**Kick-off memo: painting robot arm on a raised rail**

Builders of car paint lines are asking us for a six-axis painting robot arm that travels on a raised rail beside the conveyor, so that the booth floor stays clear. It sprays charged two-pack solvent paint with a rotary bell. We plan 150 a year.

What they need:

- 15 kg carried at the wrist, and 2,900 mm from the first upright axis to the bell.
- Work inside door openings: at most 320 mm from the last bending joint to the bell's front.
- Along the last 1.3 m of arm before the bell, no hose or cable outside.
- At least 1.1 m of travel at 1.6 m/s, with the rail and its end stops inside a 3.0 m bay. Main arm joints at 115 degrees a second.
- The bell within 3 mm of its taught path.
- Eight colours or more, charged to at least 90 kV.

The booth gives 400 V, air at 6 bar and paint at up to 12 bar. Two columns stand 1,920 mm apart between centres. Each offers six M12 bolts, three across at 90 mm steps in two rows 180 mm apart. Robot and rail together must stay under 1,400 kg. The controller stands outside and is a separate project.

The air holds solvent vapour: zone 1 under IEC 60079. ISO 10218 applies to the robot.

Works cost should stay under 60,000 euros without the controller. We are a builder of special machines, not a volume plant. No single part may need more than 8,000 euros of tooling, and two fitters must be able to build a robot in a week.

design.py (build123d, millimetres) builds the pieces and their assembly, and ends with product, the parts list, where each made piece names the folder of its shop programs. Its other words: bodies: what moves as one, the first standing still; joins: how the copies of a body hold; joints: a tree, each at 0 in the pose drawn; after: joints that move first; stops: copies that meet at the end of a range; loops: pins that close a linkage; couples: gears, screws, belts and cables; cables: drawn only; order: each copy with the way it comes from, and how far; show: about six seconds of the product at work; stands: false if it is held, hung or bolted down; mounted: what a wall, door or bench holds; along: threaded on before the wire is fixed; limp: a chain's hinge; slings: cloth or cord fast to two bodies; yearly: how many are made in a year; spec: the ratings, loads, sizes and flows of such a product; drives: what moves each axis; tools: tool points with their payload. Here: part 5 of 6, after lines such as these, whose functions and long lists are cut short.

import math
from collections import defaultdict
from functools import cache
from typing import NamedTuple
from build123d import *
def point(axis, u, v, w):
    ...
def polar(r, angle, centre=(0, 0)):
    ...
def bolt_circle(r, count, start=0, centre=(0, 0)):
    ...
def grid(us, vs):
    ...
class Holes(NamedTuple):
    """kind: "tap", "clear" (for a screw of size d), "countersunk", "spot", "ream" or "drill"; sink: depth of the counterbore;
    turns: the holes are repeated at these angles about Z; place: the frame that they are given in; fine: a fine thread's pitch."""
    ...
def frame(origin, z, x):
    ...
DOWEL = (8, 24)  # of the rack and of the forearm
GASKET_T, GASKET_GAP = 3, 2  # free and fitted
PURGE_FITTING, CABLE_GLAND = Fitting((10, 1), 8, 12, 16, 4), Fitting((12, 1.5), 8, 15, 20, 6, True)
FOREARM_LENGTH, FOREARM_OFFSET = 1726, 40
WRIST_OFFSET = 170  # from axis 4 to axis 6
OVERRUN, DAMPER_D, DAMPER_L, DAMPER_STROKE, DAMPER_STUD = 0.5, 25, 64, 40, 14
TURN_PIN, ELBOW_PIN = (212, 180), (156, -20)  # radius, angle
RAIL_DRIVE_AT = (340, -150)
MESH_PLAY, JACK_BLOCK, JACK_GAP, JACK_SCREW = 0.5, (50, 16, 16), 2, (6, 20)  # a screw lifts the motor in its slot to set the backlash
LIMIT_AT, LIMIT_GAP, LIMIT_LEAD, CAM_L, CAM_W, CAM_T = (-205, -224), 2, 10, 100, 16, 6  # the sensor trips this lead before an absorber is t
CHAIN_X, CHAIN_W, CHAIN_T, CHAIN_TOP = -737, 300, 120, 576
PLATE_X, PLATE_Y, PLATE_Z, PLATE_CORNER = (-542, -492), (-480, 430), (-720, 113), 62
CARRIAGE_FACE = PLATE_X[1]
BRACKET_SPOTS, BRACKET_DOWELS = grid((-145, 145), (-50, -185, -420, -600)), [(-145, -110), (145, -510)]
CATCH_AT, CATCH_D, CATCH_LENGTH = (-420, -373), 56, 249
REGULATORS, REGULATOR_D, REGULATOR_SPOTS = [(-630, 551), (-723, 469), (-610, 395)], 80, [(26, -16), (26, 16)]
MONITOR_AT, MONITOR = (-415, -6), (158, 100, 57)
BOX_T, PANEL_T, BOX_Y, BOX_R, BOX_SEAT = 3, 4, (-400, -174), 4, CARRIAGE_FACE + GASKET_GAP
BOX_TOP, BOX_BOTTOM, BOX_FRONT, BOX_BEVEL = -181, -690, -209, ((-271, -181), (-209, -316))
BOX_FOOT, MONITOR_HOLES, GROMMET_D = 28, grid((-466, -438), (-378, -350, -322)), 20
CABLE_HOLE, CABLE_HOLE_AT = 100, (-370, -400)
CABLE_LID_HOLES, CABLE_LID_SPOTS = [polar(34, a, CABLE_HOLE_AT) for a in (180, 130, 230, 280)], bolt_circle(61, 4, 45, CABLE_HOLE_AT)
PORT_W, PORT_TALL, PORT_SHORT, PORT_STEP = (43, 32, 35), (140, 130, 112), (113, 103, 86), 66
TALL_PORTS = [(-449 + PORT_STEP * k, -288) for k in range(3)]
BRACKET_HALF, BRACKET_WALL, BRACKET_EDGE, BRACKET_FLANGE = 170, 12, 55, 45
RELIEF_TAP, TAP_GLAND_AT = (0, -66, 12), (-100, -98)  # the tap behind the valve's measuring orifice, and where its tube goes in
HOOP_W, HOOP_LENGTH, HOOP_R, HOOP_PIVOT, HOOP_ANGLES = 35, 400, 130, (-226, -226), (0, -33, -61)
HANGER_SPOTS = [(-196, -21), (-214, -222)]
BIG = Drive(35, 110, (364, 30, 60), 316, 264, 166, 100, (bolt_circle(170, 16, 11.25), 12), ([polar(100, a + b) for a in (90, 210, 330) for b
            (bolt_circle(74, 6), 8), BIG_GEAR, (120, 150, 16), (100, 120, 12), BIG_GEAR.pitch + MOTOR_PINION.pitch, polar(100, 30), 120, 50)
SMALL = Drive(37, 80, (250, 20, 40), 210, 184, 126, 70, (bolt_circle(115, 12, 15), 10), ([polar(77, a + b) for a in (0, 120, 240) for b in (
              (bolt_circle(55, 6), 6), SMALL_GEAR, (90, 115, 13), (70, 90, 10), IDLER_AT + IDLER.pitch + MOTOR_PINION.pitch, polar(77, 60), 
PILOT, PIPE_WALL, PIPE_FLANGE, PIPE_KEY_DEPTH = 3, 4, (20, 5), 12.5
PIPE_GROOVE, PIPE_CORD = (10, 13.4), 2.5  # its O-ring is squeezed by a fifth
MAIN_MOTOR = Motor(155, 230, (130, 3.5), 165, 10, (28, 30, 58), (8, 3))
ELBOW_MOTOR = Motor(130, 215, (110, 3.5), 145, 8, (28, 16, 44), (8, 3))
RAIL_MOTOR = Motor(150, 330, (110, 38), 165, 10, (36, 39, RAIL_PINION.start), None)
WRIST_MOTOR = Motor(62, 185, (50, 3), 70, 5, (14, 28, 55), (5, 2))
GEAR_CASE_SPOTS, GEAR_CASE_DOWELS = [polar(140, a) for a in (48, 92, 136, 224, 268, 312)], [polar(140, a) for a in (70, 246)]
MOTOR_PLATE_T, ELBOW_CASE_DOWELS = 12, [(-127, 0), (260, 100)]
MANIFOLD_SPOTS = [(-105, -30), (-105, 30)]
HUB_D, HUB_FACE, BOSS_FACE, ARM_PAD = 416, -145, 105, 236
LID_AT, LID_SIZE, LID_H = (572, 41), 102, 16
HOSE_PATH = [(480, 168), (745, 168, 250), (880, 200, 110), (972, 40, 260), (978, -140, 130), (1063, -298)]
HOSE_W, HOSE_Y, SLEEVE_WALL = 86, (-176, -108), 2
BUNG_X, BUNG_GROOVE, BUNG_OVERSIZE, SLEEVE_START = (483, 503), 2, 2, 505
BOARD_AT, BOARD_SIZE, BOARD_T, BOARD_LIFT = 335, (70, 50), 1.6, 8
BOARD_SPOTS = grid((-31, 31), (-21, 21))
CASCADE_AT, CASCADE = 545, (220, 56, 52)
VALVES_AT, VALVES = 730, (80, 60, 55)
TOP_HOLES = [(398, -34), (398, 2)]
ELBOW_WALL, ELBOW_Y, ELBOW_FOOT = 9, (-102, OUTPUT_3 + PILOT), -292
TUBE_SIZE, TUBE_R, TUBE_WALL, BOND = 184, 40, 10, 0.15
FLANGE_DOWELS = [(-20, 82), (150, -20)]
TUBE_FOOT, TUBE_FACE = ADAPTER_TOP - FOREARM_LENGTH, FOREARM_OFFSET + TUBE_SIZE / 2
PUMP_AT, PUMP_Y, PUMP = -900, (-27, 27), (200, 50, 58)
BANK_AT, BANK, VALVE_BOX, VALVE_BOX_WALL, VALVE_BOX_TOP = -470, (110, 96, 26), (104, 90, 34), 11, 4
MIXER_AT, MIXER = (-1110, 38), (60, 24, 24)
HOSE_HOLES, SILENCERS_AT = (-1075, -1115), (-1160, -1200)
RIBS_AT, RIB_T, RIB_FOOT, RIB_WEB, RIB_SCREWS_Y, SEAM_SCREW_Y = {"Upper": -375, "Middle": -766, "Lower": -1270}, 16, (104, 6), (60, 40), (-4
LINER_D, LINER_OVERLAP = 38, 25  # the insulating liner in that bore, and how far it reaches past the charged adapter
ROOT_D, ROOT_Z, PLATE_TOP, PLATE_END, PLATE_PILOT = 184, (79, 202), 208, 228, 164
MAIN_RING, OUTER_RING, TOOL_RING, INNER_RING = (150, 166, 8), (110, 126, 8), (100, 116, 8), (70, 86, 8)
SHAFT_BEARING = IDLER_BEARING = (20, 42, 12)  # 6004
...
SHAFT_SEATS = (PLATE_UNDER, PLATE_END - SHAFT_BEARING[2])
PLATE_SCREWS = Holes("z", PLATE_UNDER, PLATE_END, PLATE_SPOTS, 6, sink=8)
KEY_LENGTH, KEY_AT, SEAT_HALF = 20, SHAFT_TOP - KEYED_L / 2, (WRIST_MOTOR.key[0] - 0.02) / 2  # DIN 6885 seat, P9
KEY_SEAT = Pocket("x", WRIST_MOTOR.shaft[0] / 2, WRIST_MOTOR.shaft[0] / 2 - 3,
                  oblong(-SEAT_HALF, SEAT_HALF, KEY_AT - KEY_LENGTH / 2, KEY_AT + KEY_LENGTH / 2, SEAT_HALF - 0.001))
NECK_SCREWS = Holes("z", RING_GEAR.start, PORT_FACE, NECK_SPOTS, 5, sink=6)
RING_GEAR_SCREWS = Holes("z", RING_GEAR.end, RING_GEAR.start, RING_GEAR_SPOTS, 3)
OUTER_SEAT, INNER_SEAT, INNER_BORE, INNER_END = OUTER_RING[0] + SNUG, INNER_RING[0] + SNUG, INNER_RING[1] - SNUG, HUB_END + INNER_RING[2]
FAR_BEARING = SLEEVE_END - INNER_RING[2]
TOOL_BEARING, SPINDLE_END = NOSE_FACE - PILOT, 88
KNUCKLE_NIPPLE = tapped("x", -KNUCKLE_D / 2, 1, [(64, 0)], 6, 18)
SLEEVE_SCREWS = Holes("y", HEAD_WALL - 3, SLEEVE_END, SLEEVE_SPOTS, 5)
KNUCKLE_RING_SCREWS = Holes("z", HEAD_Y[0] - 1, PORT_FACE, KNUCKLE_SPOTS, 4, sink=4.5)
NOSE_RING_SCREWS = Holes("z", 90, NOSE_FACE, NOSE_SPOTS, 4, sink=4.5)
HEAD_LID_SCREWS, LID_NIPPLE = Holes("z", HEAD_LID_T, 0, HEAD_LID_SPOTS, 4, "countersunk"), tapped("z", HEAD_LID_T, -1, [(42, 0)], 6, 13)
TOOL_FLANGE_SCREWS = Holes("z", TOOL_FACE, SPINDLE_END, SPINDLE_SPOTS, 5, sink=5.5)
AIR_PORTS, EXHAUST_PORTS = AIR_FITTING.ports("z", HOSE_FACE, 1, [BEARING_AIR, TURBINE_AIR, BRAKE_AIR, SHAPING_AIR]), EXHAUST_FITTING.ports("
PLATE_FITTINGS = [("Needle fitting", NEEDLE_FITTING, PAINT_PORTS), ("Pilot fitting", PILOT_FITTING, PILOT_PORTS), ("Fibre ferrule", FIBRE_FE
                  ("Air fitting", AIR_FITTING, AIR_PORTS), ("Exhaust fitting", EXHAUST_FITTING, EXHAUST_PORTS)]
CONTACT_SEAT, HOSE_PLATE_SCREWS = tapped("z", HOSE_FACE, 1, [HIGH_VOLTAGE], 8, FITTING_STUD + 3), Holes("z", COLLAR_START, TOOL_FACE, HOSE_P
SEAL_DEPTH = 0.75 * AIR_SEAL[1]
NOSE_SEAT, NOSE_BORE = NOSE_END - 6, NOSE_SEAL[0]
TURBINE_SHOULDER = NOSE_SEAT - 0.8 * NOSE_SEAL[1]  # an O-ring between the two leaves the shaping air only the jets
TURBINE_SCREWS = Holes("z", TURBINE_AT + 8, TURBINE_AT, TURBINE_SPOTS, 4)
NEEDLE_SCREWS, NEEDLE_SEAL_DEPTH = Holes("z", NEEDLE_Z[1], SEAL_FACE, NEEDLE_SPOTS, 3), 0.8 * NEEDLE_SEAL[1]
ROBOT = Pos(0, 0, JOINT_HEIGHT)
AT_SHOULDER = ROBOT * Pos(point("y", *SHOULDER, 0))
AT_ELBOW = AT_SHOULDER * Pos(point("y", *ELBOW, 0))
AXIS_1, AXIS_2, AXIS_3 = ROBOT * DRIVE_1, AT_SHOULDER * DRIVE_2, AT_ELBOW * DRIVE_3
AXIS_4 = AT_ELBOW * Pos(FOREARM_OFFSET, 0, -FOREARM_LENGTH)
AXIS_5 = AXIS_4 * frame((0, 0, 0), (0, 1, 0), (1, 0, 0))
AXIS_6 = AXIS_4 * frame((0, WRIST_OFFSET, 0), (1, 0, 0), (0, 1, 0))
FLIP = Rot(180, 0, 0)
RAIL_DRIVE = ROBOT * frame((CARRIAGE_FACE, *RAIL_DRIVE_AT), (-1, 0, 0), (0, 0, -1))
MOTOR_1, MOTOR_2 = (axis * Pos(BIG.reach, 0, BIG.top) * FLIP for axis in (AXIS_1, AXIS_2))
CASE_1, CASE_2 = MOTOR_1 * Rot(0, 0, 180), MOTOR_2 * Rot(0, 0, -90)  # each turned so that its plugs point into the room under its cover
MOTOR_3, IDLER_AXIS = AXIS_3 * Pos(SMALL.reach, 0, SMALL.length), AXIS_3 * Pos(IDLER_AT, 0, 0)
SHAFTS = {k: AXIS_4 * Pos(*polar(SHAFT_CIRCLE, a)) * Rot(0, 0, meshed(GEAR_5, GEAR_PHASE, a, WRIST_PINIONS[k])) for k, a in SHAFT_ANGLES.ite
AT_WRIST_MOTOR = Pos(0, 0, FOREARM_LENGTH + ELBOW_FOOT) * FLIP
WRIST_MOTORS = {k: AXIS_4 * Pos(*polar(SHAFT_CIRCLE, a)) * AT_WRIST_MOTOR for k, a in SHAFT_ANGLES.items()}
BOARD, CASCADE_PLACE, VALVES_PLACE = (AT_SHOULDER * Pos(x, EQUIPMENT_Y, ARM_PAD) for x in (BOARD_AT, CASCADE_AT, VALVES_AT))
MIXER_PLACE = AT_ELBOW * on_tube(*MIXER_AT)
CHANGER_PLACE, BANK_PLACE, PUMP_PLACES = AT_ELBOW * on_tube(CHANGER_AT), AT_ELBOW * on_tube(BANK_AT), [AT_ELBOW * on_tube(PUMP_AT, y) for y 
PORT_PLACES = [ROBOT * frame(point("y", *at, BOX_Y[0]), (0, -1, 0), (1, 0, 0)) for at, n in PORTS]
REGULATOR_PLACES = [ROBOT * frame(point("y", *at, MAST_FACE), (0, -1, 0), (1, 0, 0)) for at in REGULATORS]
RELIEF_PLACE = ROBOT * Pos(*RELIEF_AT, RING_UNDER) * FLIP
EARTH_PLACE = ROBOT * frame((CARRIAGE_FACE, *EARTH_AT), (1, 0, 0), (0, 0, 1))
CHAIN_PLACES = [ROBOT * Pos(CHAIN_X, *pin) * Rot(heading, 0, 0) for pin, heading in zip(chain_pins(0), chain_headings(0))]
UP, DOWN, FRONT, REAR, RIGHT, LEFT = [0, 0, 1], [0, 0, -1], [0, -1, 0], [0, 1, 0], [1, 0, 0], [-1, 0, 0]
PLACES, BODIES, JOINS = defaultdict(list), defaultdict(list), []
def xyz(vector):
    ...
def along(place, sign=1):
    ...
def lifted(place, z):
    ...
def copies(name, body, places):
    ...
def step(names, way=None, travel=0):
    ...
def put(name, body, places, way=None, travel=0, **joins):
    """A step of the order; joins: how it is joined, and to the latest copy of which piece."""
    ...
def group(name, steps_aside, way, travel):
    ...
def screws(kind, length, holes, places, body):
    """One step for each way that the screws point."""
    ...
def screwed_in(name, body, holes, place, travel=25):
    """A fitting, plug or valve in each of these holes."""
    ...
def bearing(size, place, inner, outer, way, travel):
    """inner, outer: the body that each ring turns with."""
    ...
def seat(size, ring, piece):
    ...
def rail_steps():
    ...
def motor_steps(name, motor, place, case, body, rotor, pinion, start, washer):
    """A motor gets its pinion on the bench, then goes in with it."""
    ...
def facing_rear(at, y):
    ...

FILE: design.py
def carriage_steps():
    dowels = [ROBOT * frame((CARRIAGE_FACE - 20, *at), (1, 0, 0), (0, 1, 0)) for at in BRACKET_DOWELS]
    yield from group("carriage", [
        put("Carriage plate", "carriage", ROBOT),
        *group("bracket", [put("Bracket", "carriage", ROBOT), put("Dowel 12x40", "carriage", dowels, LEFT, 30, press="Bracket")], RIGHT, 40),
        *screws("Cap", 60, BRACKET_BOLTS, ROBOT, "carriage"),
        put("Catch bar", "carriage", ROBOT * frame((PLATE_X[0], *CATCH_AT), (-1, 0, 0), (0, 1, 0)), LEFT, 20), *screws("Cap", 60, CATCH_BOLT, ROBOT, "carriage")], RIGHT, 350)
    yield from screws("Cap", 25, BLOCK_SCREWS, ROBOT, "carriage")
    yield from group("rail rotor", [step(copies("Rail motor", "carriage", RAIL_DRIVE) + copies("Rail motor shaft", "rail rotor", RAIL_DRIVE)),
                                    put("Rail pinion", "rail rotor", RAIL_DRIVE, LEFT, 30), *screws("Cap", 30, RAIL_PINION_SCREWS, RAIL_DRIVE, "rail rotor")], RIGHT, 300)
    jack = ROBOT * JACK_PLACE
    yield put("Jack block", "carriage", jack, RIGHT, 30)
    yield from screws("Cap", 30, JACK_BOLTS, jack, "carriage")
    yield put("Set screw M6x20", "carriage", lifted(jack * JACK_THREAD.mouths()[0], JACK_SCREW[1] - JACK_BLOCK[1] - JACK_GAP), DOWN, 30)
    yield from screws("Cap", 30, motor_holes(RAIL_MOTOR), RAIL_DRIVE, "carriage")
    yield from screws("Button", 12, EDGE_THREADS, ROBOT, "carriage")
    yield screwed_in("Limit sensor", "carriage", SENSOR_SEAT, ROBOT, 90)
    yield from group("mast", [put("Chain mast", "carriage", ROBOT), put("Chain driver", "carriage", ROBOT, REAR, 30, weld="Chain mast"),
                              *(put("Tube plug", "carriage", ROBOT * Pos(x, *DRIVER_AT) * Rot(0, 0, turn), way, 20, press="Chain driver") for x, turn, way in zip(DRIVER_X, (0, 180), (LEFT, RIGHT))),
                              put("Floating chain end", "carriage", ROBOT, DOWN, 100), *screws("Cap", 20, CHAIN_HOLES[1], ROBOT, "carriage"),
                              put("Pressure regulator", "carriage", REGULATOR_PLACES, FRONT, 30), *screws("Cap", 20, REGULATOR_SCREWS, ROBOT, "carriage")], FRONT, 400)
    yield from screws("Cap", 30, MAST_SCREWS, ROBOT, "carriage")
    for k, place in enumerate(CHAIN_PLACES, 1):  # each link's cheeks are sprung over the pins of the one before
        yield {"put": copies("Chain link", f"chain link {k}", place), "in_place": "opened"}
    yield put("Purge monitor", "carriage", ROBOT * MONITOR_PLACE, RIGHT, 60)
    yield from screws("Cap", 16, ear_holes(MONITOR), ROBOT * MONITOR_PLACE, "carriage")
    for name, z in (("Toothed washer M6", 0), ("Earth lug", TOOTHED_T), ("Button screw M6x12", TOOTHED_T + LUG_T)):
        yield put(name, "carriage", lifted(EARTH_PLACE, z), RIGHT, 20)
    tall, short, glands = PORT_PLACES[:len(TALL_PORTS)], PORT_PLACES[len(TALL_PORTS):-2], PORT_PLACES[-2:]
    box, placed = group("connection box", [
        *group("box shell", [put("Box wall", "carriage", ROBOT), put("Box back", "carriage", ROBOT, REAR, 20, weld="Box wall"),
                             put("Port panel", "carriage", ROBOT, FRONT, 20, weld="Box wall")], None, 0),
        put("Grommet", "carriage", [ROBOT * Pos(*at, BOX_TOP) for at in MONITOR_HOLES], UP, 20, snap="Box wall"),
        put("Cable collar", "carriage", facing_rear(CABLE_HOLE_AT, BOX_Y[1] - BOX_T / 2), REAR, 20, snap="Box back"),
        put("Tall port", "carriage", tall, FRONT, 30), *screws("Button", 8, port_holes(PORT_TALL), tall, "carriage"),
        put("Short port", "carriage", short, FRONT, 30), put("Hose gland", "carriage", glands, FRONT, 30), *screws("Button", 8, port_holes(PORT_SHORT), short + glands, "carriage")], None, 0)
    yield put("Box gasket", "carriage", ROBOT, RIGHT, 30)
    yield from (box, {**placed, "path": [[24, 0, 0], [0, -350, 0]]})  # over the earth screw and the sensor
    yield from screws("Button", 16, BOX_WALL.cuts[0], ROBOT, "carriage")
    wide, *narrow = (facing_rear(at, CABLE_LID_Y + BOX_T / 2) for at in CABLE_LID_HOLES)
    yield put("Cable lid gasket", "carriage", ROBOT, REAR, 30)
    yield from group("cable lid", [put("Cable lid", "carriage", ROBOT), put("Wide grommet", "carriage", wide, REAR, 20, snap="Cable lid"),
                                   put("Grommet", "carriage", narrow, REAR, 20, snap="Cable lid")], REAR, 30)
    yield from screws("Button", 16, CABLE_LID.cuts[0], ROBOT, "carriage")
    yield put("Purge valve", "carriage", RELIEF_PLACE, DOWN, 30)
    yield screwed_in("Cable gland", "carriage", TAP_GLAND, ROBOT)
    for holes in BRACKET_PLUGS:
        yield from screws("Button", 12, holes, ROBOT, "carriage")
    hoops, hangers = [ROBOT * hoop_place(angle) for angle in HOOP_ANGLES], [ROBOT * Pos(0, side * HOOP_Y, 0) for side in (-1, 1)]
    guide = [put("Guide spine", "carriage", ROBOT)]
    for place in hoops[::-1]:
        guide.append(put("Guide hoop", "carriage", place, FRONT, 400, weld="Guide spine"))
    guide.append(put("Guide hanger", "carriage", hangers, LEFT, 30, weld="Guide hoop"))
    guide += [entry for holes in SPINE_HOLES for entry in screws("Button", 10, holes, ROBOT, "carriage")]
    guide += screws("Button", 16, SPINE_TIE, ROBOT, "carriage")
    yield from group("hose guide", guide, DOWN, 400)
    for holes, places in [(cut, ROBOT) for cut in GUIDE_SPINE.cuts[:2]] + [(cut, hoops) for cut in GUIDE_HOOP.cuts[:2]] + [(cut._replace(spots=HANGER_SPOTS), ROBOT) for cut in GUIDE_HOOP.cuts[:2]]:
        yield from screws("Button", 12, holes, places, "carriage")


def reducer_steps(size, drive, place, case, carrier, gear):
    """The reducer goes into its link from the output side; it first gets its dowels on the bench, over an anvil."""
    parts = [copy for part, body in (("case", case), ("carrier", carrier), ("input", gear)) for copy in copies(f"{size} reducer {part}", body, place)]
    dowels = [put("Dowel 12x40", carrier, place * Pos(*drive.dowel, -20), along(place, -1), 60, press=f"{size} reducer carrier")]
    if drive is BIG:
        dowels.append(put("Dowel 6x16", case, [place * Pos(*at, CASE_DOWELS.floor) for at in GEAR_CASE_DOWELS], along(place), 40, press="Large reducer case"))
    yield from group(f"{gear} reducer", [step(parts), *dowels], along(place, -1), 350)
    yield from screws("Cap", 50 if drive is BIG else 35, case_holes(drive), place, case)


def centre_gear_steps(size, drive, place, case, gear):
    yield put(f"{size} centre gear", gear, place, along(place), 300)
    yield from screws("Cap", 40 if drive is BIG else 45, centre_gear_holes(drive), place, gear)
    yield bearing(drive.bearing, lifted(place, drive.bearing_at), gear, case, along(place), 300)
    seat(drive.bearing, "inner", f"{size} centre gear")


def gear_case_steps(size, drive, place, case):
    name, holes = ("Gear case", GEAR_CASE_SCREWS) if drive is BIG else ("Elbow gear case", ELBOW_CASE_SCREWS)
    yield put(name, case, place, along(place), 300)
    seat(drive.bearing, "outer", name)
    yield from screws("Cap", 80, holes, place, case)
    yield put(f"{size} lip seal", case, lifted(place, drive.top - drive.seal[2] + 1), along(place), 300, press=name)
    yield screwed_in("Screw plug", case, grease_ports(drive), place)


def pipe_steps(size, drive, place, body, link, clamp=None):
    seal = put(f"{size} O-ring", body, lifted(place, sum(PIPE_GROOVE) / 2), along(place), drive.top + 10)
    pipe = put(f"{size} cable pipe", body, place)
    yield put("Dowel 6x12", body, place * Pos(*pipe_key(drive).spots[0], -PIPE_KEY_DEPTH), along(place), 60, press=link)
    yield from group(f"{body} pipe", [pipe, seal, put(f"{clamp or size} loom clamp", body, place, along(place, -1), 40, press=f"{size} cable pipe")], along(place), 80)


def stop_pin(name, body, place, bore, link):
    mouth = place * frame(point(bore.axis, *bore.ring[0][:2], bore.top), point(bore.axis, 0, 0, bore.top - bore.floor), point(bore.axis, 1, 0, 0))
    return put(name, body, mouth, along(mouth), 90, glue=link)


def through_deck(steps_in):
    """What is wider than the deck's opening is brought in beside the axis."""
    for entry in steps_in:
        wide = entry["put"][0].startswith(("Large centre gear", "Gear case"))
        yield {"put": entry["put"], "path": [[0, 0, 77], [0, 24, 0], [0, 0, 700]]} if wide else entry


def manifold_steps(place):
    yield put("Purge manifold", "turret", lifted(place, BIG.top), along(place), 200)
    yield from screws("Cap", 30, MANIFOLD_HOLES, lifted(place, BIG.top), "turret")


def bonding_screws(kind, length, holes, place, body):
    """Two of a plastic cover's screws get a toothed washer, which bites into its conductive primer and so earths its dissipative paint."""
    bonded = holes._replace(spots=holes.spots[::(len(holes.spots) + 1) // 2])
    seats = [lifted(place * mouth, -holes.sink) for mouth in bonded.mouths()]
    yield put("Toothed washer M5", body, seats, along(seats[0]), holes.sink + 10)
    yield from screws(kind, length, bonded._replace(sink=holes.sink - TOOTHED_T), place, body)
    yield from screws(kind, length, holes._replace(spots=[at for at in holes.spots if at not in bonded.spots]), place, body)


def cover_steps(name, seal, cover, place, body, path, length=16):
    way, seated = xyz(point(cover.axis, 0, 0, cover.way)), place * Pos(point(cover.axis, 0, 0, cover.way * GASKET_GAP))
    yield put(seal, body, place, way, 20)
    yield {"put": copies(name, body, seated), "path": path}
    yield from bonding_screws("Button", length, cover.holes, seated, body)


def turret_steps():
    yield from pipe_steps("Large", BIG, AXIS_1, "carriage", "Bracket")
    yield put("Crash damper", "carriage", [ROBOT * at for at in damper_seats("z", TURN_PIN, TURN_ENDS, TURN_GROOVE.floor + DAMPER_D / 2)], UP, 40, glue="Bracket")
    yield from group("turret", [put("Turret", "turret", ROBOT), stop_pin("Stop pin", "turret", ROBOT, TURN_PIN_SEAT, "Turret"),
                                *reducer_steps("Large", BIG, AXIS_1, "turret", "carriage", "gear 1")], UP, 250)
    yield from screws("Cap", BIG.bolt_length, carrier_holes(BIG), AXIS_1, "carriage")
    yield from through_deck([*centre_gear_steps("Large", BIG, AXIS_1, "turret", "gear 1"), *gear_case_steps("Large", BIG, AXIS_1, "turret")])
    yield from manifold_steps(AXIS_1)
    yield put("Deck gasket", "turret", ROBOT, UP, 30)
    yield put("Deck lid", "turret", ROBOT, UP, 30)
    yield from screws("Countersunk", 20, DECK_PLATE.cuts[0], ROBOT, "turret")
    yield screwed_in("Shoulder damper", "turret", LOWER_DAMPER_SEAT, ROBOT)
    yield stop_pin("Shoulder stop pin", "turret", ROBOT, SHOULDER_PIN_SEAT, "Turret")
    yield from reducer_steps("Large", BIG, AXIS_2, "turret", "arm", "gear 2")
    yield from group("main arm", [put("Main arm", "arm", AT_SHOULDER), screwed_in("Shoulder damper", "arm", UPPER_DAMPER_SEAT, AT_SHOULDER),
                                  *pipe_steps("Large", BIG, AXIS_2, "arm", "Main arm", "Shoulder"), put("Shoulder gasket", "arm", AT_SHOULDER, REAR, 20),
                                  put("Shoulder lid", "arm", AT_SHOULDER, REAR, 20), *screws("Button", 16, SHOULDER_LID.cuts[0], AT_SHOULDER, "arm")], REAR, 600)
    yield from screws("Cap", BIG.bolt_length, carrier_holes(BIG), AXIS_2, "arm")
    yield from centre_gear_steps("Large", BIG, AXIS_2, "turret", "gear 2")
    yield from gear_case_steps("Large", BIG, AXIS_2, "turret")
    yield from manifold_steps(AXIS_2)
    for k, place, case in ((1, MOTOR_1, CASE_1), (2, MOTOR_2, CASE_2)):
        yield from motor_steps("Main motor", MAIN_MOTOR, place, case, "turret", f"rotor {k}", "Motor pinion", MAIN_MOTOR.shaft[1], "End washer")
        plugs = [case * socket for socket in ANGLED_SOCKETS.values()]
        yield put("Motor plug", "turret", plugs, along(plugs[0]), 30)


def elbow_drive_steps():
    yield put("Motor plate", "arm", AXIS_3)
    yield put("Idler pin", "arm", IDLER_AXIS, REAR, 30, press="Motor plate")
    yield put("Dowel 6x32", "arm", [AXIS_3 * Pos(*at, SMALL.length - 10) for at in ELBOW_CASE_DOWELS], REAR, 40, press="Motor plate")
    idler = [put("Idler", "idler", IDLER_AXIS)]
    for z, way in zip(IDLER_SEATS, (FRONT, REAR)):
        idler.append(bearing(IDLER_BEARING, lifted(IDLER_AXIS, z), "arm", "idler", way, 30))
        seat(IDLER_BEARING, "outer", "Idler")
        seat(IDLER_BEARING, "inner", "Idler pin")
    yield from group("idler", idler, REAR, 50)
    yield put("Circlip 20", "arm", lifted(IDLER_AXIS, IDLER_Z[1]), REAR, 15, snap="Idler pin")
    yield from motor_steps("Elbow motor", ELBOW_MOTOR, MOTOR_3, MOTOR_3, "arm", "rotor 3", "Motor pinion", ELBOW_MOTOR.shaft[1], "End washer")


def elbow_steps():
    yield from reducer_steps("Small", SMALL, AXIS_3, "arm", "forearm", "gear 3")
    yield put("Crash damper", "arm", [AT_ELBOW * at for at in damper_seats("y", ELBOW_PIN, ELBOW_ENDS, ELBOW_GROOVE.floor - DAMPER_D / 2)], FRONT, 40, glue="Main arm")
    yield from group("elbow", [put("Elbow housing", "forearm", AT_ELBOW), stop_pin("Stop pin", "forearm", AT_ELBOW, ELBOW_PIN_SEAT, "Elbow housing"),
                               put("Dowel 8x24", "forearm", [AT_ELBOW * Pos(*at, ELBOW_FOOT - DOWEL[1] / 2) for at in FLANGE_DOWELS], DOWN, 30, press="Elbow housing"),
                               *pipe_steps("Small", SMALL, AXIS_3, "forearm", "Elbow housing")], FRONT, 400)
    yield from screws("Cap", SMALL.bolt_length, carrier_holes(SMALL), AXIS_3, "forearm")
    yield from centre_gear_steps("Small", SMALL, AXIS_3, "arm", "gear 3")
    yield from group("elbow drive", list(elbow_drive_steps()), REAR, 260)
    yield from gear_case_steps("Small", SMALL, AXIS_3, "arm")


def pinion_plate_steps():
    yield put("Pinion plate", "forearm", AXIS_4)
    for (k, shaft), name in zip(SHAFTS.items(), WRIST_PINION_NAMES):
        pinion = put(name, f"shaft {k}", shaft, DOWN, 110)
        for z, way in zip(SHAFT_SEATS, (DOWN, UP)):
            yield bearing(SHAFT_BEARING, lifted(shaft, z), f"shaft {k}", "forearm", way, 20)
            seat(SHAFT_BEARING, "outer", "Pinion plate")
            seat(SHAFT_BEARING, "inner", name)
        yield pinion
        yield put("Circlip 20", f"shaft {k}", lifted(shaft, PLATE_END), UP, 40, snap=name)
        yield put("Parallel key", f"shaft {k}", shaft * frame((KEY_SEAT.floor, 0, KEY_AT), (1, 0, 0), (0, 0, 1)), xyz(shaft.x_axis.direction), 10, press=name)


WRIST_PINION_NAMES = ("Long pinion", "Middle pinion", "Short pinion")


def forearm_steps():
    yield put("Forearm beam", "forearm", AT_ELBOW)
    yield put("Root flange", "forearm", AT_ELBOW, UP, 60, glue="Forearm beam")
    yield put("Wrist adapter", "forearm", AXIS_4, DOWN, 60, glue="Forearm beam")
    yield from group("pinion plate", list(pinion_plate_steps()), DOWN, 70)
    yield from screws("Cap", 70, PLATE_SCREWS, AXIS_4, "forearm")
    for k, shaft in SHAFTS.items():  # each shaft goes in through its motor's seat
        yield from group(f"drive shaft {k}", [
            put("Drive tube", f"shaft {k}", lifted(shaft, FOREARM_LENGTH)),
            put("Shaft end", f"shaft {k}", lifted(shaft * AT_WRIST_MOTOR, WRIST_MOTOR.shaft[1] + END_FLOAT), UP, 50, glue="Drive tube"),
            put("Shaft end", f"shaft {k}", lifted(shaft, SHAFT_TOP - KEYED_L), DOWN, 50, glue="Drive tube")], UP, 1250)
        yield step(copies("Wrist motor", "forearm", WRIST_MOTORS[k]) + copies("Wrist motor shaft", f"shaft {k}", shaft * AT_WRIST_MOTOR), UP, 80)
        yield from screws("Cap", 20, motor_holes(WRIST_MOTOR), WRIST_MOTORS[k], "forearm")


def bevel(size, body, place, angle, tube):
    return put(f"{size} bevel", body, place * Rot(0, 0, angle), along(place, -1), 40, press=tube)


def large_bevel_steps(body, place, angle, tube):
    yield put("Dowel 6x12", body, place * Pos(*polar(BEVEL_DOWEL_R, angle), HUB_END - 6), along(place, -1), 20, press=tube)
    yield bevel("Large", body, place, angle, tube)


def gear_tube_steps():
    tubes = AXIS_4 * Rot(0, 0, GEAR_PHASE)
    yield put("Outer gear tube", "tube 5", tubes)
    yield bearing(OUTER_RING, lifted(AXIS_4, SEAT_END), "tube 5", "wrist 4", DOWN, 40)
    seat(OUTER_RING, "inner", "Outer gear tube")
    inner = put("Inner gear tube", "tube 6", tubes, UP, 100)
    for z in (INNER_END, HUB_END):
        yield bearing(INNER_RING, lifted(AXIS_4, z), "tube 6", "tube 5", DOWN, 30)
        seat(INNER_RING, "outer", "Outer gear tube")
        seat(INNER_RING, "inner", "Inner gear tube")
    yield inner
    yield put("Bevel spacer", "tube 5", AXIS_4, DOWN, 40)
    yield from large_bevel_steps("tube 5", AXIS_4, BEVELS_4, "Outer gear tube")
    yield bevel("Small", "tube 6", AXIS_4, BEVELS_4, "Inner gear tube")


def bend_steps():
    yield put("Bend sleeve", "wrist 5", AXIS_5)
    yield bearing(OUTER_RING, lifted(AXIS_5, SEAT_END), "wrist 5", "wrist 4", REAR, 40)
    seat(OUTER_RING, "inner", "Bend sleeve")
    cross = put("Cross tube", "cross tube", AXIS_5, REAR, 70)
    for z, way in ((HUB_END, FRONT), (FAR_BEARING, REAR)):
        yield bearing(INNER_RING, lifted(AXIS_5, z), "cross tube", "wrist 5", way, 40)
        seat(INNER_RING, "outer", "Bend sleeve")
        seat(INNER_RING, "inner", "Cross tube")
        yield from [cross] * (z == HUB_END)
    yield from large_bevel_steps("wrist 5", AXIS_5, LARGE_BEVEL_5, "Bend sleeve")
    yield bevel("Small", "cross tube", AXIS_5, SMALL_BEVEL_5, "Cross tube")


def wrist_steps():
    yield put("Wrist root", "forearm", AXIS_4)
    yield bearing(MAIN_RING, lifted(AXIS_4, PORT_FACE), "wrist 4", "forearm", DOWN, 30)
    seat(MAIN_RING, "outer", "Wrist root")
    yield put("Root ring", "forearm", AXIS_4, DOWN, 20)
    yield from screws("Cap", 12, ROOT_RING_SCREWS, AXIS_4, "forearm")
    yield put("Wrist neck", "wrist 4", AXIS_4, UP, 130)
    seat(MAIN_RING, "inner", "Wrist neck")
    yield put("Peel shim", "wrist 4", lifted(AXIS_4, BEARING_END), DOWN, 20)
    yield from group("gear tubes", list(gear_tube_steps()), DOWN, 100)
    yield put("Wrist knuckle", "wrist 4", AXIS_4, DOWN, 80)
    yield from screws("Cap", 30, NECK_SCREWS, AXIS_4, "wrist 4")
    yield put("Ring gear", "wrist 4", AXIS_4, UP, 100)
    yield from screws("Cap", 20, RING_GEAR_SCREWS, AXIS_4, "wrist 4")
    yield from group("bend", list(bend_steps()), REAR, 80)
    yield put("Knuckle ring", "wrist 4", AXIS_5, REAR, 50)
    yield from screws("Cap", 16, KNUCKLE_RING_SCREWS, AXIS_5, "wrist 4")
    yield put("Wrist head", "wrist 5", AXIS_4, REAR, 50)
    yield from screws("Cap", 16, SLEEVE_SCREWS, AXIS_4, "wrist 5")
    yield {**bevel("Small", "cross tube", lifted(AXIS_5, WRIST_OFFSET) * FLIP, 0, "Cross tube"), "travel": 150}
    spindle = [put("Tool spindle", "tool", AXIS_6), bearing(TOOL_RING, lifted(AXIS_6, TOOL_BEARING), "tool", "wrist 5", RIGHT, 30), bevel("Small", "tool", AXIS_6, BEVEL_6, "Tool spindle")]
    yield from group("spindle", spindle, RIGHT, 80)
    yield put("Nose ring", "wrist 5", AXIS_6, RIGHT, 30)
    yield from screws("Cap", 16, NOSE_RING_SCREWS, AXIS_6, "wrist 5")
    yield put("Tool flange", "tool", AXIS_6, RIGHT, 30)
    yield from screws("Cap", 16, TOOL_FLANGE_SCREWS, AXIS_6, "tool")
    yield put("Dowel 6x20", "tool", AXIS_6 * Pos(*TOOL_DOWEL[0], TOOL_FACE - 8), RIGHT, 20, press="Tool flange")
    yield put("Head lid", "wrist 5", lifted(AXIS_5, HEAD_Y[1]), REAR, 20)
    yield from screws("Countersunk", 16, HEAD_LID_SCREWS, lifted(AXIS_5, HEAD_Y[1]), "wrist 5")
    for body, holes, place in (("forearm", ROOT_NIPPLE, AXIS_4), ("wrist 4", KNUCKLE_NIPPLE, AXIS_4), ("wrist 5", LID_NIPPLE, lifted(AXIS_5, HEAD_Y[1]))):
        yield screwed_in("Grease nipple", body, holes, place)


def eared_steps(name, size, places, body, way, screw="Cap"):
    yield put(name, body, places, way, 70)
    yield from screws(screw, 16, ear_holes(size), places, body)

def equipment_steps():
    yield from eared_steps("Cascade", CASCADE, CASCADE_PLACE, "arm", UP)
    yield from eared_steps("Proportional valves", VALVES, VALVES_PLACE, "arm", UP)
    yield put("Standoff", "arm", [BOARD * Pos(*at) for at in BOARD_SPOTS], UP, 20)
    yield put("Speed board", "arm", lifted(BOARD, BOARD_LIFT), UP, 20)
    yield from screws("Button", 6, Holes("z", BOARD_LIFT + BOARD_T, 0, BOARD_SPOTS, 3), BOARD, "arm")
    ports = [*(("Paint valve", seats) for seats in VALVE_SEATS), ("Paint fitting", CHANGER_INLETS), ("Paint fitting", CHANGER_OUTLET), ("Check valve", CHANGER_END)]
    yield from group("colour changer", [put("Colour changer", "forearm", CHANGER_PLACE), *(screwed_in(name, "forearm", holes, CHANGER_PLACE, 35) for name, holes in ports)], RIGHT, 60)
    yield from screws("Cap", 50, CHANGER_SCREWS, CHANGER_PLACE, "forearm")
    for name, z in RIBS_AT.items():
        yield put(f"{name} rib", "forearm", AT_ELBOW, DOWN, 20)
        yield from screws("Polyamide", 16, rib_screws(z), AT_ELBOW, "forearm")
    yield from eared_steps("Dosing pump", PUMP, PUMP_PLACES, "forearm", RIGHT)
    for name, place in zip(("Paint fitting", "Hardener valve"), PUMP_PLACES):
        yield put(name, "forearm", place * Pos(*PUMP_INLET, PUMP[2]), RIGHT, 30)
    yield from eared_steps("Mixer", MIXER, MIXER_PLACE, "forearm", RIGHT, "Polyamide")
    yield from eared_steps("Valve bank", BANK, BANK_PLACE, "forearm", RIGHT)
    yield put("Valve box gasket", "forearm", BANK_PLACE, RIGHT, 50)
    yield from group("valve box", [put("Valve box", "forearm", BANK_PLACE), screwed_in("Cable gland", "forearm", VALVE_BOX_GLAND, BANK_PLACE),
                                   screwed_in("Purge fitting", "forearm", VALVE_BOX_PORTS, BANK_PLACE)], RIGHT, 50)
    yield from screws("Cap", 45, VALVE_BOX_SCREWS, BANK_PLACE, "forearm")
    yield screwed_in("Silencer", "forearm", SILENCER_SEAT, AT_ELBOW)


def closing_steps():
    yield from cover_steps("Motor hood", "Hood gasket", MOTOR_HOOD, ROBOT, "turret", [[0, 0, 40], [0, 14, 0], [0, 0, 160]], 12)  # its rim passes behind the arm
    yield from cover_steps("Teardrop cover", "Teardrop gasket", TEARDROP_COVER, AT_SHOULDER, "turret", [[0, -200, 0]])
    yield from cover_steps("Gear cover", "Gear cover gasket", GEAR_COVER_SHELL, AT_SHOULDER, "arm", [[0, 150, 0]])
    yield from cover_steps("Top cover", "Top cover gasket", TOP_COVER, AT_SHOULDER, "arm", [[0, 0, 100]])
    lid = AT_SHOULDER * frame(point("y", *LID_AT, RAMP_SEAT), (0, -1, 0), (1, 0, 0))
    yield put("Service gasket", "arm", AT_SHOULDER, FRONT, 30)
    yield put("Service lid", "arm", lid, FRONT, 30)
    yield from bonding_screws("Cap", 16, LID_HOLES, lid, "arm")
    yield put("Hose shelf", "arm", AT_SHOULDER, FRONT, 30)
    yield from screws("Button", 12, HOSE_SHELF.cuts[0], AT_SHOULDER, "arm")
    yield put("Ramp gasket", "arm", AT_SHOULDER, FRONT, 30)
    yield put("Hose ramp", "arm", AT_SHOULDER, FRONT, 100)
    yield from bonding_screws("Button", 16, RAMP_HOLES, AT_SHOULDER, "arm")
    yield from screws("Cap", 16, RAMP_TOP_HOLES, AT_SHOULDER, "arm")
    yield put("Funnel gasket", "forearm", AT_ELBOW, FRONT, 30)
    yield put("Hose bung", "arm", AT_SHOULDER, RIGHT, 60, press="Hose ramp")
    yield put("Hose band", "arm", AT_SHOULDER, RIGHT, 100, glue="Hose ramp")
    yield put("Hose funnel", "forearm", AT_ELBOW, xyz((point("y", *HOSE_PATH[-1], 0) - point("y", *HOSE_PATH[-2][:2], 0)).normalized()), 100)
    JOINS.append(["Hose band-1", "Hose funnel-1", "glue"])
    yield from bonding_screws("Button", 16, FUNNEL_HOLES, AT_ELBOW, "forearm")
    for name, side in (("Front shell", -1), ("Rear shell", 1)):
        yield put(name, "forearm", AT_ELBOW, [0, side, 0], 200)
        yield from screws("Polyamide", 16, shell_holes(side), AT_ELBOW, "forearm")
        for z in RIBS_AT.values():
            yield from screws("Polyamide", 12, seam_hole(side, z), AT_ELBOW, "forearm")


def atomizer_steps():
    yield from group("hose plate", [
        put("Hose plate", "tool", AXIS_6), screwed_in("Charging contact", "tool", CONTACT_SEAT, AXIS_6, 85), *(screwed_in(name, "tool", ports, AXIS_6) for name, size, ports in PLATE_FITTINGS),
        *group("needle", [put("Main needle", "tool", AXIS_6), put("Paint tube", "tool", AXIS_6, RIGHT, 30, crimp="Main needle"),
                          put("Needle O-ring", "tool", [AXIS_6 * Pos(*at, SEAL_FACE + NEEDLE_SEAL_DEPTH / 2) for at in PAINT_WAYS + PILOT_WAYS], LEFT, 15)], RIGHT, 60),
        *screws("Cap", 30, NEEDLE_SCREWS, AXIS_6, "tool")], RIGHT, 60)
    yield from screws("Countersunk", 16, HOSE_PLATE_SCREWS, AXIS_6, "tool")
    yield from group("atomizer", [
        put("Atomizer body", "tool", AXIS_6),
        *(put(f"{name} O-ring", "tool", [AXIS_6 * Pos(*at, SEAL_FACE + SEAL_DEPTH / 2) for at in ports.spots], LEFT, 15) for name, ports in (("Port", AIR_PORTS), ("Exhaust", EXHAUST_PORTS))),
        put("Light guide", "tool", [AXIS_6 * Pos(*at) for at in FIBRES], RIGHT, 60, press="Atomizer body"),
        step(copies("Air turbine", "tool", AXIS_6) + copies("Turbine shaft", "bell", AXIS_6), RIGHT, 120), *screws("Cap", 20, TURBINE_SCREWS, AXIS_6, "tool"),
        put("Nose O-ring", "tool", lifted(AXIS_6, (TURBINE_SHOULDER + NOSE_SEAT) / 2), RIGHT, 30)], RIGHT, 170)
    yield put("Union nut", "tool", AXIS_6, RIGHT, 200)
    yield put("Shroud", "tool", AXIS_6, RIGHT, 180)
    yield from group("bell", [put("Bell", "bell", AXIS_6), put("Distributor", "bell", AXIS_6, RIGHT, 30, press="Bell")], RIGHT, 30)


ORDER = [*rail_steps(), *carriage_steps(), *turret_steps(), *elbow_steps(),
         *group("forearm", list(forearm_steps()), DOWN, 220), *screws("Cap", 45, FLANGE_BOLTS, AT_ELBOW, "forearm"),
         *group("wrist", list(wrist_steps()), DOWN, 110), *screws("Countersunk", 16, ROOT_SCREWS, AXIS_4, "forearm"),
         *equipment_steps(), *closing_steps(), *atomizer_steps()]


# ================================================================ Cables and hoses
# The controller stands in its own cabinet, with a breaker for each drive and a fuse for each 24 V line. Every line begins at a port of the connection box;
# the booth's loom, from the energy chain and the three regulators to those ports, belongs to the cabinet and is left out with it.
# Supply                                   Load                               Line
# 400 V drives 7, 1, 2: 14 A, 32 A peak    rail motor, motors 1 and 2         11 mm, 4 x 2.5 + brake pair; tall ports 1 and 2
# 400 V drive 3: 5 A, 14 A peak            motor 3                            10 mm, 4 x 1.5 + brake pair; tall port 2
# 400 V drives 4, 5, 6: 2 A, 3 A peak      wrist motors                       9 mm, 4 x 0.75 + brake pair; tall port 3
# 24 V brake outputs, 1 A each             all seven brakes                   the pair in each motor's cable
# 10 V encoder inputs, 0.2 A each          all seven encoders                 7 mm, shielded pairs; short ports 1 and 2
# 230 V drives 8, 9: 1.5 A, 4 A peak       dosing pumps                       9 mm hybrid with feedback; short port 3
# 24 V process supply, 6 A                 valve bank in its purged box,      7 mm with bus pair; short port 3
#                                          proportional valves, cascade (3 A),
#                                          speed board (0.04 A)
# 100 kV, 0.3 mA from the cascade          turbine, bell and wrist            8 mm high-voltage cable to the charging contact
# 24 V safety input, two channels          purge monitor                      7 mm; short port 3
# 8 V NAMUR safety input                   rail limit sensor                  5 mm; short port 2
# Earth                                    box, carriage, rail                tall port 1 and a wire to the carriage's earth screw; the rail beam's own screw
#                                          turret, main arm, elbow, pumps     each motor's fourth core
#                                          cascade's bleeder                  tall port 1 and a wire of its own
# Wrist, needle and paint tube are never earthed: the forearm beam and the three drive tubes insulate them, and no wire or screen runs to them but the high-voltage core.
# All metal beyond the forearm beam is joined by the hose plate, screws, rollers and gears, and stands at the bell's voltage, so no gap in it can spark.
# 330 mm of laminate, with only plastic screws in it, lie between the adapter and the nearest earthed metal, the pumps.
# The hoses past the pumps are plain PFA, and the paint is solvent-borne. The cascade is off for a change of colour, until the dump line is blown dry,
# and wherever the wrist is within 250 mm of earthed metal.
# The cascade feeds through 100 megohms and trips on rising current. Its 2 gigohm bleeder takes the 150 pF of wrist and cable under 0.2 mJ in 1.3 s; the doors stay locked for 5 s.
# The booth's stop buttons, its doors, the limit sensor and the purge monitor open the drives' safe-torque-off inputs and the contactors, and drop the brake, valve and cascade supplies.
# Every electric part but the flameproof pumps and monitor and the NAMUR sensor stands in purge air; no circuit relies on being intrinsically safe but that sensor's.
# Purge air comes by short port 4, through an orifice for each hose. It passes each motor and the top cover, sweeps the connection box and the bracket from their floors,
# fills the housings and leaves by the relief valve. The rail motor and the valve box lie outside the housings: their air comes back through the monitor's two flow switches.
# The monitor releases the supplies when five volumes have passed, and while it has overpressure, a drop across the relief valve's orifice, and both return flows.
# Nine colours, hardener, three solvent hoses and the dump line have no joint in the purged housings: they pass the two glands in two closed sheaths,
# which are open only outside the box and under the forearm's cover, so that a burst hose drains outside.
# Paint goes by changer, pump 1, mixer and main needle to the bell; the hardener joins through its valve and pump 2. For a change of colour, solvent and pulsed air
# drive it out by the dump valve; with the hardener's valve shut, solvent from the pumps' flush valves washes both pumps, the mixer and, through the needle, the bell.
class Station(NamedTuple):
    body: str
    at: Vector
    way: Vector


def route(body, place, *stations):
    """Stations (point, direction) in the coordinates of a place."""
    return [Station(body, (place * Pos(at)).position, ((place * Pos(way)).position - place.position).normalized()) for at, way in stations]


def spread(stations, slot):
    """One line of a bundle: it keeps its slot (u, v) from station to station."""
    u, before, out = Plane((0, 0, 0), z_dir=stations[0].way).x_dir, stations[0].way, []
    for body, at, way in stations:
        u, before = (u - (before + way) * (u.dot(way) / (1 + before.dot(way)))).normalized(), way
        out.append(Station(body, at + u * slot[0] + way.cross(u) * slot[1], way))
    return out


def slots(pitch):
    """Places in a round bundle, from the middle outward."""
    return [(0, 0)] + [s for ring in (1, 2, 3) for s in bolt_circle(ring * pitch, 6 * ring)]


def line(d, finish, *parts):
    return {"d": d, "finish": finish, "through": [[body, xyz(at), xyz(way)] for part in parts for body, at, way in part]}


X, Y, Z = Vector(1, 0, 0), Vector(0, 1, 0), Vector(0, 0, 1)
TO_BRACKET = route("carriage", ROBOT, ((CABLE_HOLE_AT[0], -205, CABLE_HOLE_AT[1]), Y), ((CABLE_HOLE_AT[0], -150, CABLE_HOLE_AT[1]), Y))
TO_TURRET = [*TO_BRACKET, *route("carriage", ROBOT, ((-240, -20, -360), (1, 0.3, 0.45)), ((-50, 0, -240), (1, 0, 1)), ((0, 0, -95), Z), ((0, 0, 118), Z))]
TO_CHEEK = [*TO_TURRET, *route("turret", ROBOT, ((0, 0, 134), Z), ((40, -60, 206), (0.7, -1, 0)), ((82, -140, 188), -Y), ((55, -285, 215), (0.1, -1, 0.4)), ((125, -364, 256), (1, -0.15, 0.5)), ((222, -368, 345), (0.4, 0, 1)))]
TO_ARM = [*TO_CHEEK, *route("turret", AT_SHOULDER, ((8, -372, -55), (-0.2, 0.35, 1)), ((0, -288, 0), Y)), *route("arm", AT_SHOULDER, ((0, -56, 0), Y), ((62, 6, 16), (1, 0, 0.3)), ((280, -20, 90), (1, -0.1, 0.3)))]
TO_ELBOW = [*route("arm", AT_SHOULDER, ((560, 30, 170), (1, 0.2, 0.1)), ((790, 55, 176), X), ((862, 120, 168), Y), ((862, 215, 168), Y), ((893, 278, 112), (0.45, 0.15, -0.9)), ((965, 287, -40), (0.45, 0, -0.9))),
            *route("forearm", AT_ELBOW, ((0, 235, 0), -Y), ((0, 60, 0), -Y))]
HOSE_MID = sum(HOSE_Y) / 2
TO_FOREARM = [*route("arm", AT_SHOULDER, ((383, -58, 150), (1, -0.7, 0.3)), ((428, -110, 160), (1, -1, 0.1)), ((BUNG_X[0], HOSE_MID, 168), X), ((720, HOSE_MID, 168), X), ((790, HOSE_MID, 179), (1, 0, 0.2)),
                     ((900, HOSE_MID, 155), (1, 0, -1)), ((962, HOSE_MID, 42), (0.25, 0, -1))),
              *route("forearm", AT_SHOULDER, ((977, HOSE_MID, -100), -Z), ((1010, HOSE_MID, -199), (0.47, 0, -0.88)), ((1058, HOSE_MID, -289), (0.47, 0, -0.88))),
              *route("forearm", AT_ELBOW, ((102, -138, -318), (0.25, 0.05, -1)), ((160, -110, -420), (0.6, 0.45, -1)))]
PAST_VALVES = route("forearm", AT_ELBOW, ((228, -40, -560), (0.15, 0.3, -1)))
TO_BEAM = [*PAST_VALVES, *route("forearm", AT_ELBOW, ((240, -55, -760), -Z), ((240, -30, -985), -Z))]
TO_TOOL = [*route("forearm", AXIS_4, ((0, 0, 480), -Z), ((0, 0, 170), -Z)), *route("wrist 4", AXIS_4, ((0, 0, 52), -Z), ((0, 52, 0), Y)), *route("wrist 5", AXIS_4, ((0, WRIST_OFFSET - 52, 0), Y))]
SHEATH_SLOTS = grid((-10.5, 10.5), [0])
BESIDE_SHEATHS = grid([0], (-11.5, 11.5)) + [polar(23, side * a) for a in (75, 105, 45, 135) for side in (-1, 1)]
TRUNK_SLOTS, HOSE_SLOTS, WRIST_SLOTS = BESIDE_SHEATHS + (3 * bolt_circle(34, 19))[::3], slots(8.8), bolt_circle(14, 10)
ELBOW_SLOTS, ELBOW_AIR_SLOTS, BOX_PURGE_SLOTS = bolt_circle(11, 6), bolt_circle(18, 3, 30), bolt_circle(26, 2)
POWER, FEEDBACK, CONTROL, EARTH, AIR, PAINT = "orange plastic", "green plastic", "grey plastic", "green-yellow plastic", "blue plastic", "white plastic"
free_slots, free_hose_slots, port_pins = iter(TRUNK_SLOTS), iter(BESIDE_SHEATHS), defaultdict(int)


def from_port(number, trunk=None):
    """The next free place in a port's insert, and then the next free slot of the trunk."""
    pin, port_pins[number] = port_pins[number], port_pins[number] + 1
    start = route("carriage", PORT_PLACES[number], ((8 * (-1) ** pin, 13 * (pin // 2) - 20, -16), -Z))
    return start + (spread(trunk, next(free_slots)) if trunk else [])


def plug(motor, place, body, side):
    if motor is MAIN_MOTOR:
        return route(body, place * ANGLED_SOCKETS[side], ((0, 0, PLUG_L), -Z))
    return route(body, place, ((*socket_spot(motor, side), -0.97 * motor.length), Z))


def purge_inlet(motor, place, body):
    return route(body, place, ((0, -0.4 * motor_body(motor), -0.84 * motor.length), Z))


def from_monitor(number):
    """From one of the monitor's six ports down into the box."""
    x, y = MONITOR_HOLES[number]
    return route("carriage", ROBOT, ((x - 8, y - 52, MONITOR_AT[1] - MONITOR[0] / 2), -Z), ((x, y, BOX_TOP + 10), -Z), ((x, y, BOX_TOP - 30), -Z))


def beside_trunk(turn, r=43):
    """Through the collar, into the bracket."""
    u, v = polar(r, 180 + 16 * turn, CABLE_HOLE_AT)
    return route("carriage", ROBOT, ((u, -200, v), Y), ((u, -150, v), Y))


def to_rail_motor(hole, turn):
    """Across the bracket and out through the cable lid."""
    x, z = CABLE_LID_HOLES[hole]
    return beside_trunk(turn, 41) + route("carriage", ROBOT, ((x, 150, z), Y), ((x, 185, z), Y), ((-200, 300, -290 - 14 * turn), (1, 0.3, 0.5)))


def motor_lines():
    for k, place in WRIST_MOTORS.items():
        for side, d, finish, number in ((1, 9, POWER, 2), (-1, 7, FEEDBACK, 4)):
            yield line(d, finish, from_port(number, TO_ARM), spread(TO_ELBOW, ELBOW_SLOTS[2 * k - 8 + (side < 0)]), plug(WRIST_MOTOR, place, "forearm", side))
        yield line(6, AIR, from_port(6, TO_ARM), spread(TO_ELBOW, ELBOW_AIR_SLOTS[k - 4]), route("forearm", place, ((0, -14, -WRIST_MOTOR.length - 22), (0, -0.8, 1))),
                   purge_inlet(WRIST_MOTOR, place, "forearm"))
    for side, d, finish, number in ((1, 10, POWER, 1), (-1, 7, FEEDBACK, 3)):
        yield line(d, finish, from_port(number, TO_ARM), route("arm", AT_SHOULDER, ((640, -66, 110 - 12 * side), X)), plug(ELBOW_MOTOR, MOTOR_3, "arm", side))
    for side, d, finish, number in ((1, 11, POWER, 0), (-1, 7, FEEDBACK, 3)):
        y = BIG.reach - 27 * side
        yield line(d, finish, from_port(number, TO_TURRET), route("turret", ROBOT, ((-8, 0, 165), Z), ((-60, 45 - 14 * side, 205), (-1, 0.8, 0.2)), ((-125, y - 20, 255), (-0.7, 0.4, 1)), ((-165, y, 322), Z)),
                   plug(MAIN_MOTOR, CASE_1, "turret", side))
        yield line(d, finish, from_port(number + (side > 0), TO_CHEEK[:-2]), route("turret", CASE_2, ((27 * side, 164, -160), -Z)), plug(MAIN_MOTOR, CASE_2, "turret", side))
        yield line(d, finish, from_port(number), to_rail_motor(side < 0, -(side < 0)), route("carriage", ROBOT, ((-110, 340 + 25 * side, -215), Z)), plug(RAIL_MOTOR, RAIL_DRIVE, "carriage", side))
    yield line(5, EARTH, from_port(0), route("carriage", EARTH_PLACE, ((LUG_END[0], 0, TOOTHED_T + LUG_END[1]), -X)))


def purge_lines():
    """One hose feeds the first manifold, which feeds motor 1 and the second; that feeds motors 2 and 3."""
    def port(axis, y, way):
        return route("turret", axis, ((MANIFOLD_SPOTS[0][0], y, BIG.top + 32), way))

    trunk = spread(TO_ARM, next(free_slots))
    yield line(6, AIR, from_port(6), trunk[:len(TO_TURRET)], route("turret", ROBOT, ((-20, 0, 160), Z), ((-22, -60, 225), -Y)), port(AXIS_1, 15, -Z))
    yield line(6, AIR, port(AXIS_1, -15, Z), route("turret", ROBOT, ((20, -40, 236), Y), ((62, 55, 225), Y), ((72, 100, 280), Z), ((70, 104, 355), Z), ((64, 130, 385), Y)),
               purge_inlet(MAIN_MOTOR, CASE_1, "turret"))
    yield line(6, AIR, port(AXIS_1, 0, Z), route("turret", ROBOT, ((16, -150, 214), (0.3, -1, 0))), trunk[len(TO_CHEEK) - 3:len(TO_CHEEK)],
               route("turret", AT_SHOULDER, ((70, -380, 20), Z)), port(AXIS_2, 15, -Z))
    yield line(6, AIR, port(AXIS_2, -15, Z), route("turret", CASE_2, ((0, -215, -170), (0, 1, -1)), ((0, -88, -222), Y)), purge_inlet(MAIN_MOTOR, CASE_2, "turret"))
    yield line(6, AIR, port(AXIS_2, 0, Z), route("turret", AXIS_2, ((-55, 0, BIG.top + 85), X)), trunk[len(TO_CHEEK) + 1:],
               route("arm", AT_SHOULDER, ((630, -55, 30), X)), purge_inlet(ELBOW_MOTOR, MOTOR_3, "arm"))
    yield line(6, AIR, from_port(6), to_rail_motor(2, 1), route("carriage", ROBOT, ((-150, 390, -240), Z)), purge_inlet(RAIL_MOTOR, RAIL_DRIVE, "carriage"))
    yield line(6, AIR, from_monitor(1), to_rail_motor(3, 2), route("carriage", ROBOT, ((-130, 282, -215), Z), ((-170, 282, RAIL_DRIVE_AT[1]), -X)), purge_inlet(RAIL_MOTOR, RAIL_DRIVE * Rot(0, 0, 180), "carriage"))  # its return
    yield line(6, AIR, from_monitor(4), route("carriage", ROBOT, ((-300, -230, BOX_TOP - 25), (1, 1, 0.3))))  # both returns blow out under the box's roof
    yield line(6, AIR, from_port(6), route("carriage", ROBOT, ((-330, -230, BOX_BOTTOM + 15), X)))  # open on the box's floor
    yield line(6, AIR, from_port(6), beside_trunk(6), route("carriage", ROBOT, ((-300, -40, -600), -Z), ((-260, 0, -655), (1, 1, 0))))  # open on the bracket's floor
    yield line(6, AIR, from_monitor(2), beside_trunk(-4), route("carriage", ROBOT, ((-250, 50, -170), (1, 0.5, 1)), *((point("y", *TAP_GLAND_AT, BRACKET_HALF + y), Y) for y in (-20, CABLE_GLAND.height)),
                                                                ((-50, 215, -92), X), ((100, 160, -78), (1, -0.8, 0))), route("carriage", RELIEF_PLACE, (RELIEF_TAP, Y)))  # the orifice's tap
    yield line(7, CONTROL, from_port(5), [Station(body, at, -way) for body, at, way in from_monitor(0)[::-1]])
    yield line(5, CONTROL, from_port(4), route("carriage", ROBOT, ((-390, -250, -290), Z), ((CARRIAGE_FACE + SENSOR_H, *LIMIT_AT), -X)))
    yield line(6, AIR, from_monitor(3))  # open to the box, for the housings' pressure
    for k, place in enumerate(REGULATOR_PLACES):  # the air's supply, out of the energy chain
        yield line(10, AIR, route("carriage", ROBOT, ((CHAIN_X - 110, CHAIN_END[0], CHAIN_TOP - 40 - 22 * k), -Y), ((CHAIN_X - 110, MAST_FACE, CHAIN_TOP - 30 - 62 * k), (0.2, -1, -0.4 * k))),
                   route("carriage", place, ((-88, 0, REGULATOR_D / 2 + 12), X)))


BANK_PORT_Z = 17


def hose(slot=None):
    """This place, or the next free one, in the sleeve round the elbow."""
    return spread(TO_FOREARM, slot or next(free_hose_slots))


def from_bank(y):
    """From a port in the end of the bank's base, up and over the colour changer."""
    return route("forearm", BANK_PLACE, ((-BANK[0] / 2, y, BANK_PORT_Z), -X), ((-BANK[0] / 2 - 30, y, 52), Z), ((-BANK[0] / 2 - 90, y, 118), -X))


def into_tool(slot, spot, *heights):
    hole = route("forearm", AT_ELBOW, ((TUBE_FACE + 10, 0, HOSE_HOLES[slot % 2]), -X), ((TUBE_FACE - 18, 0, HOSE_HOLES[slot % 2]), -X), ((FOREARM_OFFSET + 8, 0, HOSE_HOLES[slot % 2] - 75), -Z))
    return spread(hole, polar(7.5, 72 * (slot // 2))) + spread(TO_TOOL, WRIST_SLOTS[slot]) + route("tool", AXIS_6, *(((*spot, z), Z) for z in heights))


def atomizer_lines():
    def under_cover(hole, slot, way):
        return spread(route("arm", AT_SHOULDER, *(((*TOP_HOLES[hole], z), way) for z in (ARM_PAD - 30, ARM_PAD + 6)[::int(way.Z)])), polar(7.5, 72 * slot))

    def over_cascade(y, way):
        return route("arm", AT_SHOULDER, *(((x, y, ARM_PAD + 68), way) for x in (460, 640)[::int(way.X)]))

    def to_atomizer(slot, *end):
        return hose() + spread(TO_BEAM, HOSE_SLOTS[slot]) + into_tool(slot, *end)

    def board(x, y, way):
        return route("arm", BOARD, ((x, y, BOARD_LIFT + BOARD_T + 5), way))

    yield line(7, CONTROL, from_port(5, TO_ARM), under_cover(0, 0, Z), route("arm", BOARD, ((48, -14, 42), -X)), board(24, -12, -Z))
    yield line(7, CONTROL, from_port(5, TO_ARM), under_cover(0, 1, Z), route("arm", CASCADE_PLACE, ((-CASCADE[0] / 2, -12, 36), X)))
    yield line(5, EARTH, from_port(0, TO_ARM), under_cover(1, 0, Z), route("arm", CASCADE_PLACE, ((-CASCADE[0] / 2, 2, 24), X)))
    # control and air for the valves, and the purge air, which leaves their case at the far end of the cover and flows back into the arm
    for slot, (d, finish, number, end) in enumerate(((7, CONTROL, 5, (VALVES_SOCKET, X)), (10, AIR, 7, ((-15, -14, VALVES[2]), -Z)), (6, AIR, 6, ((25, -4, VALVES[2]), -Z))), 2):
        yield line(d, finish, from_port(number, TO_ARM), under_cover(0, slot, Z), over_cascade(-60 + 10 * slot, X), route("arm", VALVES_PLACE, end))
    fitting = HOSE_FACE - AIR_FITTING.height
    for slot, spot in enumerate((TURBINE_AIR, SHAPING_AIR), 1):
        yield line(8, AIR, route("arm", VALVES_PLACE, ((0, 10 * slot - 4, VALVES[2]), Z)), over_cascade(10 * slot - 20, -X), under_cover(1, slot, -Z), to_atomizer(slot, spot, fitting))
    yield line(8, "black rubber", route("arm", CASCADE_PLACE, ((-CASCADE[0] / 2, 16, 36), -X)), under_cover(1, 3, -Z), to_atomizer(3, HIGH_VOLTAGE, HOSE_FACE - FITTING_H))
    # the speed pickup: two fibres in one round jacket, from the board's sender and receiver to the two ferrules, which clamp them flush with the hose plate's front
    twin = under_cover(1, 4, -Z) + to_atomizer(4, (0, 18), 56)
    yield line(6, "black rubber", twin)
    for y, spot in zip((12, -1), FIBRES):
        yield line(FIBRE_D, "black rubber", board(34, y, X), twin[:1])
        yield line(FIBRE_D, "black rubber", twin[-1:], route("tool", AXIS_6, *(((*spot, z), Z) for z in (HOSE_FACE - FIBRE_FERRULE.height, SEAL_FACE))))
    yield line(8, AIR, from_port(7, TO_ARM), to_atomizer(5, BEARING_AIR, fitting))
    # the pilots of the main needle and the dump valve, and the turbine's brake air
    for slot, y, d, spot, size in ((6, 13, 4, PILOT_WAYS[0], PILOT_FITTING), (7, 22, 4, PILOT_WAYS[1], PILOT_FITTING), (8, 36, 8, BRAKE_AIR, AIR_FITTING)):
        yield line(d, AIR, from_bank(y), spread(TO_BEAM[1:], HOSE_SLOTS[slot]), into_tool(slot, spot, HOSE_FACE - size.height))
    for z, slot, spot in zip(SILENCERS_AT, bolt_circle(EXHAUST_HOSE / 2, 2, 90), EXHAUSTS):  # the turbine's exhaust
        yield line(EXHAUST_HOSE, AIR, route("forearm", AT_ELBOW, ((TUBE_FACE - TUBE_WALL, 0, z), -X)), spread(route("forearm", AXIS_4, ((0, 0, 420), -Z)) + TO_TOOL[1:], slot),
                   route("tool", AXIS_6, ((*spot, HOSE_FACE - EXHAUST_FITTING.height), Z)))
    # a corrugated PTFE liner keeps these lines off the wrist's gears, and insulates the paint from the charged adapter and wrist; it is drawn as one thick line
    yield line(LINER_D, PAINT, route("forearm", AXIS_4, ((0, 0, ADAPTER_END + LINER_OVERLAP), -Z)), TO_TOOL[1:], route("tool", AXIS_6, ((0, 0, 52), Z)))
